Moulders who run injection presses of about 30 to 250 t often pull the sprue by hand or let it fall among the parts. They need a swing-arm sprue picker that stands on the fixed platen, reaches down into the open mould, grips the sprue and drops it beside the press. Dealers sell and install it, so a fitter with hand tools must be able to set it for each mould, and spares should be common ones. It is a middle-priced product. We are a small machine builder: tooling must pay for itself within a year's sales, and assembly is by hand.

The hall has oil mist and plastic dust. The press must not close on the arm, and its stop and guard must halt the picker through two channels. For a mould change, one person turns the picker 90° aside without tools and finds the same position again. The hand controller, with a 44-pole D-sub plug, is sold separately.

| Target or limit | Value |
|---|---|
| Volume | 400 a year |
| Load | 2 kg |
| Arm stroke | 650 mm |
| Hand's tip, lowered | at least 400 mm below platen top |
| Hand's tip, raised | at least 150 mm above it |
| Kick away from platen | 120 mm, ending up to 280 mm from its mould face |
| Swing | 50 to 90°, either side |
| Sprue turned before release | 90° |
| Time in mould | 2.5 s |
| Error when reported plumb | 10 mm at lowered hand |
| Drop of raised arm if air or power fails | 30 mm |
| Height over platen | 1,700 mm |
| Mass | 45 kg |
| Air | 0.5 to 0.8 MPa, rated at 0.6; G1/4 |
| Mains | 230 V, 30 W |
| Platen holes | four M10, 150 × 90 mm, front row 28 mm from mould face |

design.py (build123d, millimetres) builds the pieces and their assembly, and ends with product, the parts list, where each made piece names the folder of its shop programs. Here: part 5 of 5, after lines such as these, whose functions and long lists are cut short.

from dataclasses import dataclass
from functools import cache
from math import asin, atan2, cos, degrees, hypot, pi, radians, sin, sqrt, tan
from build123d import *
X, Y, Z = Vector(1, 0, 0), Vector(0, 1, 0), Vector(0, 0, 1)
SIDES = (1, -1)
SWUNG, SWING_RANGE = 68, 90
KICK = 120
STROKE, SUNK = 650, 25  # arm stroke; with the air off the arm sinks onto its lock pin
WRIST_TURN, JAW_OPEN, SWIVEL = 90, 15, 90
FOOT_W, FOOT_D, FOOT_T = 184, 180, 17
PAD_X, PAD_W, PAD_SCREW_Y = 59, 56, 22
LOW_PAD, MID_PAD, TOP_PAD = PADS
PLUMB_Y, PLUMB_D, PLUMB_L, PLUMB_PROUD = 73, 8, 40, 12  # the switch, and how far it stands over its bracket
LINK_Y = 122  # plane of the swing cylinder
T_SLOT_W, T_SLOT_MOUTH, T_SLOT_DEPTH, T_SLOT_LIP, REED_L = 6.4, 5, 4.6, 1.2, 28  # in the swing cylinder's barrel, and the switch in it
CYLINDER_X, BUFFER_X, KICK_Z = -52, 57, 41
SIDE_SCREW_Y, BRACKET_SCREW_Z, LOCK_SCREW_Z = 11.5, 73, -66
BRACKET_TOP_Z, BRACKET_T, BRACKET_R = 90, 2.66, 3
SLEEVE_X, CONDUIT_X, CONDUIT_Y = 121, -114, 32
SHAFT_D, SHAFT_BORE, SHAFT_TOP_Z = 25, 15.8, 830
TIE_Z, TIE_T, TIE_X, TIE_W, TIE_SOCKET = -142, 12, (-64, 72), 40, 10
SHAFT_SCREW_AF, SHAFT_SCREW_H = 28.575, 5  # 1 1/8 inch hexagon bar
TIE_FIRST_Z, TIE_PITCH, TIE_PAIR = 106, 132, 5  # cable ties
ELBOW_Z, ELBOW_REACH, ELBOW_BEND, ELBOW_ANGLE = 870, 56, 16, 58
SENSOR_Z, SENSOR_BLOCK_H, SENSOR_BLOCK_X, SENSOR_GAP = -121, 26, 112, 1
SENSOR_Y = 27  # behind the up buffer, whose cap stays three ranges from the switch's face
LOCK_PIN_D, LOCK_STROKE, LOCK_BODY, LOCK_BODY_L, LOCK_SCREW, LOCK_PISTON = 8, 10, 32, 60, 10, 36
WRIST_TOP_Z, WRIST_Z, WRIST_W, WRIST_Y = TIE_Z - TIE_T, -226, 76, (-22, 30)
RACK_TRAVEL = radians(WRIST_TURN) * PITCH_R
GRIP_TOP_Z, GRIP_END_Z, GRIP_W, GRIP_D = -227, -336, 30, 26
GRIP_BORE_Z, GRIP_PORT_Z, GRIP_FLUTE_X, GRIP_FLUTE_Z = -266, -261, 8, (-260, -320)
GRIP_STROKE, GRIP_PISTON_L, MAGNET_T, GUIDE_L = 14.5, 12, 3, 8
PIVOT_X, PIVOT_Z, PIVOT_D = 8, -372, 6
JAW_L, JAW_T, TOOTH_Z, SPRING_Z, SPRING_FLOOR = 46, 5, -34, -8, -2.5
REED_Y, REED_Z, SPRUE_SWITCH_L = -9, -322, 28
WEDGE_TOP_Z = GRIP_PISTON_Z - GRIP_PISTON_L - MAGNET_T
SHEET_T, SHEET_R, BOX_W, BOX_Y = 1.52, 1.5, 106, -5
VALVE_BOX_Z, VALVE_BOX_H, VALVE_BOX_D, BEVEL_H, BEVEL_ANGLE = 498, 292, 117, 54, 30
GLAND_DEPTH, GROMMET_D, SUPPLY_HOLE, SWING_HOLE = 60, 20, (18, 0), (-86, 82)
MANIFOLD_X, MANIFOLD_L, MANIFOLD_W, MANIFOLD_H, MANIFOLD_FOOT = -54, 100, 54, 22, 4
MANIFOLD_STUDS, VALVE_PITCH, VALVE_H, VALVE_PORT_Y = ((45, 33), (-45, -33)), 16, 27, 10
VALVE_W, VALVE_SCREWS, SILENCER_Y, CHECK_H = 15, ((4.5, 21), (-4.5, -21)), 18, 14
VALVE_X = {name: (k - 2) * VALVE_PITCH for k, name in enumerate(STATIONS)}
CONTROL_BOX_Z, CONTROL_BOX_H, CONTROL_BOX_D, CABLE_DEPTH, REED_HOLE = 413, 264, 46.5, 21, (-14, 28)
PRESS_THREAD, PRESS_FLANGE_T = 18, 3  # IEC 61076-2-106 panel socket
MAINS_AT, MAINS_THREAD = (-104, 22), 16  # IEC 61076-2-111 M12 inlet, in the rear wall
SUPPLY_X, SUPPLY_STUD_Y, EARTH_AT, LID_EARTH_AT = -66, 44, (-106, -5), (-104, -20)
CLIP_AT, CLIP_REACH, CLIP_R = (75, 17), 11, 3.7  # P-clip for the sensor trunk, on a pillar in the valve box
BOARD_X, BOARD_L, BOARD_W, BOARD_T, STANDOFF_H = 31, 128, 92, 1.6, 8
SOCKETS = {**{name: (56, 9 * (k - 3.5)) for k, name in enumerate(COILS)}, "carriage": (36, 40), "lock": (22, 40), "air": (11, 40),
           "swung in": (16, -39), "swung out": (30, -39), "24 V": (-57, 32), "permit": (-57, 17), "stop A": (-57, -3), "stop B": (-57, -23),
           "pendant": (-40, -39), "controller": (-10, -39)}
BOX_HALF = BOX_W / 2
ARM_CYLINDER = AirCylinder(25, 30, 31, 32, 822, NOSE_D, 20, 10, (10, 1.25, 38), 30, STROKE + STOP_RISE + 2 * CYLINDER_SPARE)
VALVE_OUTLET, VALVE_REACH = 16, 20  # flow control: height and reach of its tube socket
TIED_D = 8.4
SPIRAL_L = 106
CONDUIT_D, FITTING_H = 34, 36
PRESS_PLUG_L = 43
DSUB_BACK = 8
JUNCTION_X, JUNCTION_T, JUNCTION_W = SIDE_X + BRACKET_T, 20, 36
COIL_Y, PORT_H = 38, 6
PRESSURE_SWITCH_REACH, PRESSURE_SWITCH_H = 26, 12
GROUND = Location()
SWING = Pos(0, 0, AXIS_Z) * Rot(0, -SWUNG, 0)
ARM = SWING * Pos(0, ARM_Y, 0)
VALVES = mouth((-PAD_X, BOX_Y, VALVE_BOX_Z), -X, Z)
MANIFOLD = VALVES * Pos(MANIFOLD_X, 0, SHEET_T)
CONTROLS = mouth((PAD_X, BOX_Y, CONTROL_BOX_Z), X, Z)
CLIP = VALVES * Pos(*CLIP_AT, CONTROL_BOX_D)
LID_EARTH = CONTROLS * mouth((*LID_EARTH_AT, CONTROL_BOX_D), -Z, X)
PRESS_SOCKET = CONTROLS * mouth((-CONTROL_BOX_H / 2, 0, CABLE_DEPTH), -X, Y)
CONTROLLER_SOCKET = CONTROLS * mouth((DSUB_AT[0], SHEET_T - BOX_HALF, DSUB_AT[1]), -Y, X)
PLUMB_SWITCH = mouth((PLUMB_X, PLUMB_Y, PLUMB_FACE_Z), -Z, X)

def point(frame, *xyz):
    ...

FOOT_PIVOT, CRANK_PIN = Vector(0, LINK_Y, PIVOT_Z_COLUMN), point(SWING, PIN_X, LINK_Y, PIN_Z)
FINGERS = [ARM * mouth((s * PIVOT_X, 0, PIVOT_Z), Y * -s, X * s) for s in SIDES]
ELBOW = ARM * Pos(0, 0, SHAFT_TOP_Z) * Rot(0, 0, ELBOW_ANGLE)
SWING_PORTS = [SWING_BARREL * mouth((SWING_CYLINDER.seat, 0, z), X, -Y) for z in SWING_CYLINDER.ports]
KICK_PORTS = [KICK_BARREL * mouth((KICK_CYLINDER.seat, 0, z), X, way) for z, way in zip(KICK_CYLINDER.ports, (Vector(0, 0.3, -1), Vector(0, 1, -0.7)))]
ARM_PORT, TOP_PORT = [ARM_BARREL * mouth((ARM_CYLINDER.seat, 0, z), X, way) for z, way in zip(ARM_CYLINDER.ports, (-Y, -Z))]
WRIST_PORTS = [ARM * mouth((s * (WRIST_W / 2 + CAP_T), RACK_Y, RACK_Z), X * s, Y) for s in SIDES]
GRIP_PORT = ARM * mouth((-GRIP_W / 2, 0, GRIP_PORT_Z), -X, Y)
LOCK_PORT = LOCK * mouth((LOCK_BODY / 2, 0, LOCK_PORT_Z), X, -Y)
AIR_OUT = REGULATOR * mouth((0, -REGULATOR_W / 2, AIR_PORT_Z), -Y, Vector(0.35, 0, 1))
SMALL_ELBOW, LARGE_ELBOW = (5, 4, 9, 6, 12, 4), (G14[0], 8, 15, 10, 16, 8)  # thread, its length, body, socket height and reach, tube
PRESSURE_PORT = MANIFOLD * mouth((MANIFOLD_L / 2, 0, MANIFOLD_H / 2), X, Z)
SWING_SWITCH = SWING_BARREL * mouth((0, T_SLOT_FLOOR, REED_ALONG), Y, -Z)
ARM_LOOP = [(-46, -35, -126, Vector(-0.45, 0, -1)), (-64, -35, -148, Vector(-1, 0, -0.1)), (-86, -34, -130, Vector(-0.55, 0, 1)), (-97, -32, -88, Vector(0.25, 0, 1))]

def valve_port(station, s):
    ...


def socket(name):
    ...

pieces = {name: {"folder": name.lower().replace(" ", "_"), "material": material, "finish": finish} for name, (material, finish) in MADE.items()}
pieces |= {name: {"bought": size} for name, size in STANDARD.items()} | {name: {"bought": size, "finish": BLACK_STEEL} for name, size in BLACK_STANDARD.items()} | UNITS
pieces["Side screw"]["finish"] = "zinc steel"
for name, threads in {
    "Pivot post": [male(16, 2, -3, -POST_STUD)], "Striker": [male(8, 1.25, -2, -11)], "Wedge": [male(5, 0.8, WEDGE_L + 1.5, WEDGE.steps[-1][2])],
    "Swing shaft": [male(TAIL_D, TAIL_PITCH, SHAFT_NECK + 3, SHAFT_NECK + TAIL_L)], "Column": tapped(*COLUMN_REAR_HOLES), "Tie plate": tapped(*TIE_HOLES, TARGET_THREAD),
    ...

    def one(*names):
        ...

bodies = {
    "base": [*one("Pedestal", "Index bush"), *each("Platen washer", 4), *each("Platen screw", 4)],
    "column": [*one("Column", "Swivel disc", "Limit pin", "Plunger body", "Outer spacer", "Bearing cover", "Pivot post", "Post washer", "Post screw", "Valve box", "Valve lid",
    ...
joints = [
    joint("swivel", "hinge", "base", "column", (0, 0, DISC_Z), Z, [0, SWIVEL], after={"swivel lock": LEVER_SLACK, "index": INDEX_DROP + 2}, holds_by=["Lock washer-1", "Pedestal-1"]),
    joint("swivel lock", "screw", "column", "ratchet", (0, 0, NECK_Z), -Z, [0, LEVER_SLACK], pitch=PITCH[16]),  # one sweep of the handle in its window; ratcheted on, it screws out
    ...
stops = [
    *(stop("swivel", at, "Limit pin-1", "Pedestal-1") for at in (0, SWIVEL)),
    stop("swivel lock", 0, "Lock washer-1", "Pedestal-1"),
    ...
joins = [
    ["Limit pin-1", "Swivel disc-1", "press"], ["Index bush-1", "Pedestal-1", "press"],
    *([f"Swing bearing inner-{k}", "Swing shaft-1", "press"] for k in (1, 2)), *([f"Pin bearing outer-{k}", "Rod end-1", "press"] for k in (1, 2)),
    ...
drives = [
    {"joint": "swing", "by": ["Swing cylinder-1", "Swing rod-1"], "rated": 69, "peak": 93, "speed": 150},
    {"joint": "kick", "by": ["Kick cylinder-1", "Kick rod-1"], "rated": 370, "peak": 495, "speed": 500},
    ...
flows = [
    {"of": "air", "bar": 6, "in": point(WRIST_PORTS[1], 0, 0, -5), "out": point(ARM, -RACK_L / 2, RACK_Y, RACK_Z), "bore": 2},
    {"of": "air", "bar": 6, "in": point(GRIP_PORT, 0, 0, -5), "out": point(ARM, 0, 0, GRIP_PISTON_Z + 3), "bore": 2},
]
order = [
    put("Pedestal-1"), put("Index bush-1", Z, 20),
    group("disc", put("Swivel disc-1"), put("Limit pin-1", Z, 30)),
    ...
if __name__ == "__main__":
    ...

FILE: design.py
    # ------------------------------------------------------------ tubes and cables

    def via(body, frame, *spots):
        """Points (x, y, z) or (x, y, z, heading) of a run, in a frame on that body."""
        return [(body, point(frame, *spot[:3]), point(frame, *spot[3].normalized()) - frame.position if spot[3:] else None) for spot in spots]

    def bundled(run, normal, across, along):
        """The same run, off its middle."""
        return [(body, at + normal.cross(way) * across + normal * along, way) for body, at, way in run]

    def plugged(body, fitting, reach, height):
        return via(body, fitting, (reach, 0, height, -X))

    def cable(d, finish, *legs):
        run = [mark for leg in legs for mark in leg]
        onward = lambda k: ((run[k][1] - run[k - 1][1]).normalized() + (run[k + 1][1] - run[k][1]).normalized()).normalized()
        return {"d": d, "finish": finish, "through": [[body, at, way or onward(k)] for k, (body, at, way) in enumerate(run)]}

    BLUE, GREY = "#1c4fc4 plastic", "dark grey plastic"
    BOX_TOP, BOX_BOTTOM = VALVE_BOX_H / 2, -VALVE_BOX_H / 2
    conduit = [*via("column", VALVES, (BOX_TOP + FITTING_H - 10, 0, GLAND_DEPTH, X)), *via("column", GROUND, (-195, -10, 762, Vector(-0.75, -0.1, 0.65)), (-310, -34, 808, Vector(-1, -0.24, 0.03))),
               *via("frame", SWING, (-14, -75, 447, Vector(-1, -0.35, -0.08))), *via("carriage", ARM, (-119, 55, 280, Vector(-0.08, -0.25, -1)), (CONDUIT_X, CONDUIT_Y, BRACKET_TOP_Z + FITTING_H - 10, -Z))]
    in_conduit = [*via("column", VALVES, (BOX_TOP - 12, 0, GLAND_DEPTH, X)), *conduit, *via("carriage", ARM, (CONDUIT_X, CONDUIT_Y, BRACKET_TOP_Z - 10, -Z))]
    sleeve = [*via("carriage", ARM, (SLEEVE_X, 0, BRACKET_TOP_Z + SPIRAL_L - 10, Z), (76, 56, 520, Vector(-0.2, 0.12, 1))),
              *via("arm", ELBOW, (ELBOW_REACH - 6, 0, ELBOW_Z - SHAFT_TOP_Z, Vector(-1, -0.2, 0)))]
    in_sleeve = [*via("carriage", ARM, (SLEEVE_X, 0, BRACKET_TOP_Z - 10, Z)), *sleeve,
                 *via("arm", ELBOW, (ELBOW_BEND, 0, ELBOW_Z - SHAFT_TOP_Z, -X), (0, 0, ELBOW_Z - SHAFT_TOP_Z - ELBOW_BEND, -Z)), *via("arm", ARM, (0, 0, WRIST_TOP_Z - SHAFT_SCREW_H - 1, -Z))]
    elbow_normal = point(ELBOW, 0, 1, 0) - ELBOW.position

    def from_valve(station, s, across, along, rise=0, aside=0):
        """From a valve's port up the box and through the conduit to the carriage."""
        x = MANIFOLD_X + VALVE_X[station] + aside
        return [*via("column", valve_port(station, s), (aside, 0, rise, Z)), *via("column", VALVES, (x + 30, s * VALVE_PORT_Y, 88 + rise / 2, X)), *bundled(in_conduit, Y, across, along)]

    def down_the_arm(across, along):
        behind = via("carriage", ARM, (-85, 42 + along, 48 + across), (0, 47 + along, 44 + across, X), (88, 36 + along, 46 + across))
        return [*behind, *bundled(in_sleeve, elbow_normal, across, along)]

    def through_column(name, x, y):
        """From a socket of the board through the column's cable way into the valve box."""
        return [*via("column", socket(name), (0, 0, 0, Z)), *via("column", CONTROLS, ((BOARD_X + SOCKETS[name][0] + TOP_PAD - CONTROL_BOX_Z + x) / 2, (SOCKETS[name][1] + BOX_Y - y) / 2, 33)),
                *via("column", GROUND, (PAD_X + 10, y, TOP_PAD + x, -X), (-PAD_X - 10, y, TOP_PAD + x, -X))]

    def way_out(name, angle):
        """angle: its place round the trunk, in the grommets' bore."""
        return through_column(name, 5.3 * cos(radians(angle)), 5.3 * sin(radians(angle)))

    def coil_lead(name, station, s, angle):
        x = VALVE_X[station]
        return cable(3, GREY, way_out(name, angle), via("column", VALVES, (MANIFOLD_X + x + 24, s * (COIL_Y - 6), 76, -X)), via("column", MANIFOLD, (x, s * COIL_Y, MANIFOLD_H + VALVE_H + 6, -Z)))

    def core(finish, x, z, *spots):
        """A lead of the mains inlet."""
        return cable(2.4, finish, via("column", CONTROLS, (MAINS_AT[0] + x, 9 - BOX_HALF, MAINS_AT[1] + z, Y), *spots))

    def terminal(k):
        return SUPPLY_X + 8 * (k - 2), 32, SHEET_T + 22

    def on_board(name):
        return BOARD_X + SOCKETS[name][0], SOCKETS[name][1], STANDOFF_H + BOARD_T + 8

    def to_board(name, aside, *spots):
        """A swing switch's lead, through the control box's grommet to its socket."""
        return via("column", CONTROLS, (REED_HOLE[0] + aside, -BOX_HALF, REED_HOLE[1], Y), *spots, (*on_board(name), -Z))

    # Air: 0.6 MPa from the filter regulator to the manifold. Without current the swing valve (which also turns the wrist), the kick valve and the arm valve
    #   close all ports and halt their cylinders, the gripper valve stays as it is and keeps the load, and the lock valve vents, so that the lock pin springs out.
    #   If the air fails, the check valve shuts in the gripper's, until pressure on the release side opens it.
    #   Each coil feeds the port on its own side of the valve: outward, forward and down the rear port of their cylinder, inward, back and up the port at the rod.
    #   Tubes: swing and kick 6, arm 8, wrist, gripper and lock 4, each in fittings of its size. Flow controls meter the exhaust of swing, kick, arm and wrist.
    # 230 V, 0.3 A: mains inlet, brown and blue to the power supply (fused), green and yellow to the earth stud, and from there to the power supply and the lid.
    # 24 V, 2.5 A: power supply to the board (fuse F1), which takes 0.8 A at most. Nine coils of 0.1 A, five at a time, on transistors Q1 to Q9, by the grey leads through the column.
    # Press socket, 18 of 19 poles, cable 18 x 0.25: the press's stop and guard contacts and the picker's stop contacts, each in two channels; mould open, mould permit, ejector permit.
    # Controller socket, 32 of 44 poles: supply, twelve outputs, ten inputs, and the four break contacts of the hand controller's stop button.
    # Inputs, 24 V: swung in (the plumb switch, on the crank's finger) and swung out (a reed switch on the swing cylinder); by the junction and its trunk, arm up (inductive)
    #   and jaws empty (a reed switch, set so that a sprue between the jaws keeps it open); from the press, guard closed and mould open.
    # Stop: channel A runs from +24 V (fuse F2) through the stop button, the press's stop, its guard and the pressure switch to K1; channel B runs from 0 V through their second
    #   contacts to K2, so that a short between the channels blows F2. K1 and K2 in series feed all coils; once dropped they wait for a reset.
    #   The button's other two contacts go straight out into the press's stop chain. Failing air stops the picker at 0.4 MPa; the loaded swing gives way under 0.35, the arm under 0.16.
    # Mould permit: K3 (the controller, on the valves' rail) in series with K4, which the arm-up or the swung-out switch holds. K1 to K4 have guided contacts and are read back.
    # Swing: K4 feeds the outward coil, and K5 (arm up or swung in) the inward one: with the arm run out, the swing can only be pressed against the end where it stands.
    # Descent: K7 feeds the down coil only swung out, or swung in (K6) with the mould open. K9 permits the ejector.
    # Lock: K8 pulls in when the arm is driven up and its switch reports it there, and holds until the next stop; only then can the controller's lock output draw the pin.
    # The controller with its stop button is sold apart and left out.
    cables = [
        cable(CONDUIT_D, "black rubber", conduit),  # corrugated and hollow
        cable(12, "#9c3f16 plastic", sleeve),  # hollow, over three tubes and a lead
        cable(8, BLUE, via("column", AIR_OUT, (LARGE_ELBOW[4], 0, LARGE_ELBOW[3], X)), via("column", VALVES, (BOX_BOTTOM - 3, SUPPLY_HOLE[1], SUPPLY_HOLE[0], X)),
              via("column", MANIFOLD, (-MANIFOLD_L / 2 - 16, 0, MANIFOLD_H / 2, X))),
        *(cable(6, BLUE, via("column", valve_port("swing", -s), (-4, 0, 18, Z)), via("column", VALVES, (SWING_HOLE[0] + s * 3.2, BOX_HALF - 4, SWING_HOLE[1], Y)), via("column", GROUND, *spots),
                plugged("swing barrel", port, VALVE_REACH, VALVE_OUTLET))
          for s, port, spots in ((1, SWING_PORTS[0], [(-124, 118, 414), (-60, LINK_Y + 45, 414)]), (-1, SWING_PORTS[1], [(-120, 115, 402), (-62, LINK_Y + 42, 372), (-47, LINK_Y + 47, 275)]))),
        cable(6, BLUE, from_valve("kick", -1, -9, 0), via("carriage", ARM, (-108, 8, 62), (-103, -36, 75)), plugged("carriage", KICK_PORTS[0], VALVE_REACH, VALVE_OUTLET)),
        cable(6, BLUE, from_valve("kick", 1, 9, 0), via("carriage", ARM, (-124, 4, 55), (-116, -110, 52), (-122, -325, 68)), plugged("carriage", KICK_PORTS[1], VALVE_REACH, VALVE_OUTLET)),
        cable(8, BLUE, from_valve("arm", 1, -4.2, -7.5), via("carriage", ARM, (-113, 0, 57), (-95, -25, 64), (-68, -31, 66), (-54, -27, 83)),
              via("carriage", ARM, *((CYLINDER_X, -(ARM_CYLINDER.tube + TIED_D) / 2, TIE_FIRST_Z + k * TIE_PITCH, Z) for k in (0, 4))), plugged("carriage", TOP_PORT, 12, 8.5)),
        cable(8, BLUE, from_valve("arm", -1, 4.2, -7.5), via("carriage", ARM, (-119, -4, 56), (-96, -32, 64), (-66, -32, 48), (-47, -32, 16), (-36, -33, -25), (-37, -34, -80), *ARM_LOOP),
              plugged("carriage", ARM_PORT, VALVE_REACH, VALVE_OUTLET)),
        *(cable(4, BLUE, from_valve("swing", s, s * 2.2, 0.5, 18, 4), down_the_arm(s * 2.1, 2), via("arm", ARM, (s * 3, -9, -170), (s * 12, -22, -172), (s * 21, -6, -173), (s * 19, 26, -174), (s * 31, 51, -184), (s * 46, 47, -202)),
                plugged("arm", port, *SMALL_ELBOW[4:2:-1])) for s, port in zip(SIDES, WRIST_PORTS)),
        cable(4, BLUE, from_valve("gripper", 0, 5, 6, CHECK_H), down_the_arm(2.1, -2.1), via("arm", ARM, (0, 16, -172), (-14, 50, -186)), plugged("hand", GRIP_PORT, *SMALL_ELBOW[4:2:-1])),
        cable(4, BLUE, from_valve("lock", 1, -5.5, 6),
              via("carriage", ARM, (-80, 42, 44), (0, 45, 6), (62, 38, -30), (108, 34, -42), (129, 42, -68), (135, 46, -104), (128, 38, -138)), plugged("carriage", LOCK_PORT, *SMALL_ELBOW[4:2:-1])),

        cable(5, "black rubber", through_column("carriage", 0, 0), via("column", CLIP, *((s * 6, -CLIP_REACH, CLIP_R, X) for s in (-1, 1))), bundled(in_conduit, Y, 0, 8),
              via("carriage", ARM, (-85, 48, 56), (0, 50, 58, X), (66, 48, 70), (JUNCTION_X + 5, JUNCTION_W / 2, BRACKET_SCREW_Z, -Y))),
        cable(3.5, "black rubber", via("carriage", ARM, (TIE_X[1] + SENSOR_GAP + 44, SENSOR_Y, SENSOR_Z, X), (136, SENSOR_Y, -102), (132, SENSOR_Y, -66), (110, 28, -39), (64, 32, -24), (56, 36, 24), (86, 42, 62),
                                       (JUNCTION_X + 15, JUNCTION_W / 2, BRACKET_SCREW_Z, -Y))),
        cable(3, "black rubber", via("carriage", ARM, (JUNCTION_X + 15, -JUNCTION_W / 2, BRACKET_SCREW_Z, -Y), (108, -31, 69), (121, -15, 65)), bundled(in_sleeve, elbow_normal, -2.1, -2.1),
              via("arm", ARM, (-8, -14, -174), (-32, -32, -180)), via("hand", ARM, (-GRIP_W / 2 - 9, REED_Y - 3, GRIP_PORT_Z), (-GRIP_W / 2 - 3, REED_Y, REED_Z + SPRUE_SWITCH_L, -Z))),
        cable(3, "black rubber", via("column", PLUMB_SWITCH, (0, 0, PLUMB_L, Z)), via("column", GROUND, (22, PLUMB_Y, 356, X), (76, 72, 386)), to_board("swung in", -2, (14, -36, 38))),
        cable(3, "black rubber", via("swing barrel", SWING_SWITCH, (-REED_L / 2, 0, 2.5, -X), (-REED_L / 2 - 34, 4, 18)), via("column", GROUND, (104, 100, 366), (94, 76, 398)),
              to_board("swung out", 2, (39, -39, 33), (57, -39, 27))),
        *(coil_lead(*lead) for lead in (("outward", "swing", 1, 162), ("inward", "swing", -1, 198), ("forward", "kick", 1, 126), ("back", "kick", -1, 234), ("grip", "gripper", 1, 90),
                                        ("release", "gripper", -1, 270), ("down", "arm", 1, 54), ("up", "arm", -1, 306), ("lock", "lock", 1, 18))),
        cable(3, "black rubber", way_out("air", 342), via("column", VALVES, (16, -4, 56, -X)), via("column", PRESSURE_PORT, (PRESSURE_SWITCH_REACH, 0, PRESSURE_SWITCH_H / 2 + 1, -X))),

        cable(10, "black rubber", via("column", PRESS_SOCKET, (0, 0, PRESS_FLANGE_T + 20, Z), (0, 0, PRESS_FLANGE_T + PRESS_PLUG_L, Z), (0, -2, 78, Z))),  # runs on to the press
        core("brown plastic", -2, 2, (-107, -4, 22), (-105, 5, 23), (-100, 20, 32), (-89, 29, 34), (*terminal(0), -Z)),
        core("blue plastic", 2, 2, (-96, -5, 25), (-105, 27, 28), (-101, 34, 34), (-89, 36, 37), (*terminal(1), -Z)),
        core("green plastic", 0, -2, (-105, -38, 19), (-108, -23, 15), (-126, 1, 9), (-121, 35, 11), (EARTH_AT[0], EARTH_AT[1] + 14, SHEET_T + 2, -Y)),
        cable(2.4, "green plastic", via("column", CONTROLS, (EARTH_AT[0], EARTH_AT[1] + 14, SHEET_T + 2, Y), (-94, 29, 6), (-103, 39, 36), (-80, 32, 37), (*terminal(2), -Z))),

        cable(2.4, "green plastic", via("column", CONTROLS, (EARTH_AT[0], EARTH_AT[1] - 14, SHEET_T + 3, -Y), (-127, -33, 13), (-127, -23, 28), (-117, -9, 34), (-77, -24, 36), (-83, -46, 31)), via("column", LID_EARTH, (0, 14, 2, -Y))),
        *(cable(2, finish, via("column", CONTROLS, (*terminal(k), Z), (-38, 29, 37, X), (on_board("24 V")[0], on_board("24 V")[1] + dy, on_board("24 V")[2], -Z)))
          for k, finish, dy in ((3, "black plastic", 1.25), (4, "red plastic", -1.25))),
        *(cable(3.5, GREY, via("column", CONTROLS, (13 - CONTROL_BOX_H / 2, y, CABLE_DEPTH, X), (-92, 1.5 * y, 34), (-42, on_board(name)[1], 33, X), (*on_board(name), -Z)))
          for name, y in (("permit", 4), ("stop A", 0), ("stop B", -4))),  # six wires of 1.1 each
        *(cable(d, GREY, via("column", CONTROLLER_SOCKET, (x, 0, -DSUB_BACK, -Z)), via("column", CONTROLS, *spots, (*on_board(name), -Z)))
          for name, d, x, spots in (("pendant", 4, 10, [(-40, -28, 39), (-16, -31, 36)]), ("controller", 5.5, -6, [(-21, -10, 41), (14, -32, 36)]))),  # 8 wires of 1.1, and 24 of 0.9
    ]

    product = {
        "name": "Pneumatic swing-arm sprue picker 650",
        "yearly": 400,
        "pieces": pieces,
        "bodies": bodies,
        "joins": joins,
        "joints": joints,
        "stops": stops,
        "loops": [{"between": ["swing rod", "crank pin"], "at": CRANK_PIN, "axis": Y}],
        "couples": [{"follows": "wrist", "drive": "rack", "ratio": WRIST_TURN / RACK_TRAVEL, "between": ["Pinion shaft-1", "Rack piston-1"]}],
        "followers": [
            {"joint": "rear buffer", "between": ["Kick buffer rod-1", "Kick stop-1"], "toward": -1},
            {"joint": "front buffer", "between": ["Kick buffer rod-2", "Kick stop-2"], "toward": -1},
            {"joint": "down buffer", "between": ["Down buffer rod-1", "Stop block-1"], "toward": -1},
            {"joint": "up buffer", "between": ["Up buffer rod-1", "Striker-1"], "toward": -1},
            {"joint": "outer jaw", "between": ["Roller-1", "Wedge-1"], "toward": 1},
            {"joint": "inner jaw", "between": ["Roller-2", "Wedge-1"], "toward": 1},
        ],
        "springs": [
            {"copy": "Return spring-1", "from": ["hand", point(ARM, 0, 0, GRIP_END_Z + GUIDE_L)], "to": ["wedge", point(ARM, 0, 0, WEDGE_TOP_Z)]},
            {"copy": "Jaw spring-1", "from": ["inner jaw", point(FINGERS[1], SPRING_FLOOR, SPRING_Z, 0)], "to": ["outer jaw", point(FINGERS[0], SPRING_FLOOR, SPRING_Z, 0)]},
        ],
        "drives": drives,
        "tools": [{"on": "Gripper body-1", "at": point(ARM, 0, 0, PIVOT_Z + TOOTH_Z), "payload_kg": 2}],
        "cables": cables,
        "order": order,
        "show": [
            {"move": {"arm": -SUNK, "gripper": GRIP_STROKE}, "seconds": 0.2},
            {"move": {"lock": LOCK_STROKE}, "seconds": 0.2},
            {"move": {"swing": -SWUNG, "swing angle": 0}, "seconds": 0.8},
            {"move": {"arm": STROKE - SUNK}, "seconds": 0.5},
            {"move": {"kick": KICK}, "seconds": 0.35},
            {"move": {"gripper": 0}, "seconds": 0.25},
            {"move": {"kick": 0}, "seconds": 0.35},
            {"move": {"arm": -SUNK}, "seconds": 0.4},
            {"move": {"swing": SWING_RANGE - SWUNG, "swing angle": 0, "rack": RACK_TRAVEL}, "seconds": 0.9},
            {"move": {"arm": STROKE - SUNK}, "seconds": 0.8},
            {"move": {"gripper": GRIP_STROKE}, "seconds": 0.3},
            {"move": {"arm": -SUNK}, "seconds": 0.8},
            {"move": {"swing": 0, "swing angle": 0, "rack": 0, "gripper": 0}, "seconds": 0.4},
            {"move": {"lock": 0}, "seconds": 0.15},
            {"move": {"arm": 0}, "seconds": 0.15},
        ],
        "stands": False,
        "mounted": ["Pedestal-1"],
        "edge": [0, -1, FOOT_D / 2],  # of the fixed platen: the arm goes down in front of it, into the mould
        "part_of": "injection moulding machine",
        "spec": {
            "grams": 35000, "volts": 230, "watts": 30, "flows": flows, "mates": [["Regulator-1", "G1/4"]],
            "work": [{"drive": "rack", "by": "fluid", "out": "wrist", "travel": WRIST_TURN, "newtons": 1000, "rated": 165}],
            "loads": [{"on": "Gripper body-1", "newtons": 20, "way": -Z}, *({"in": copy, "bar": 8} for copy in one("Wrist housing", "Gripper body"))],
        },
    }
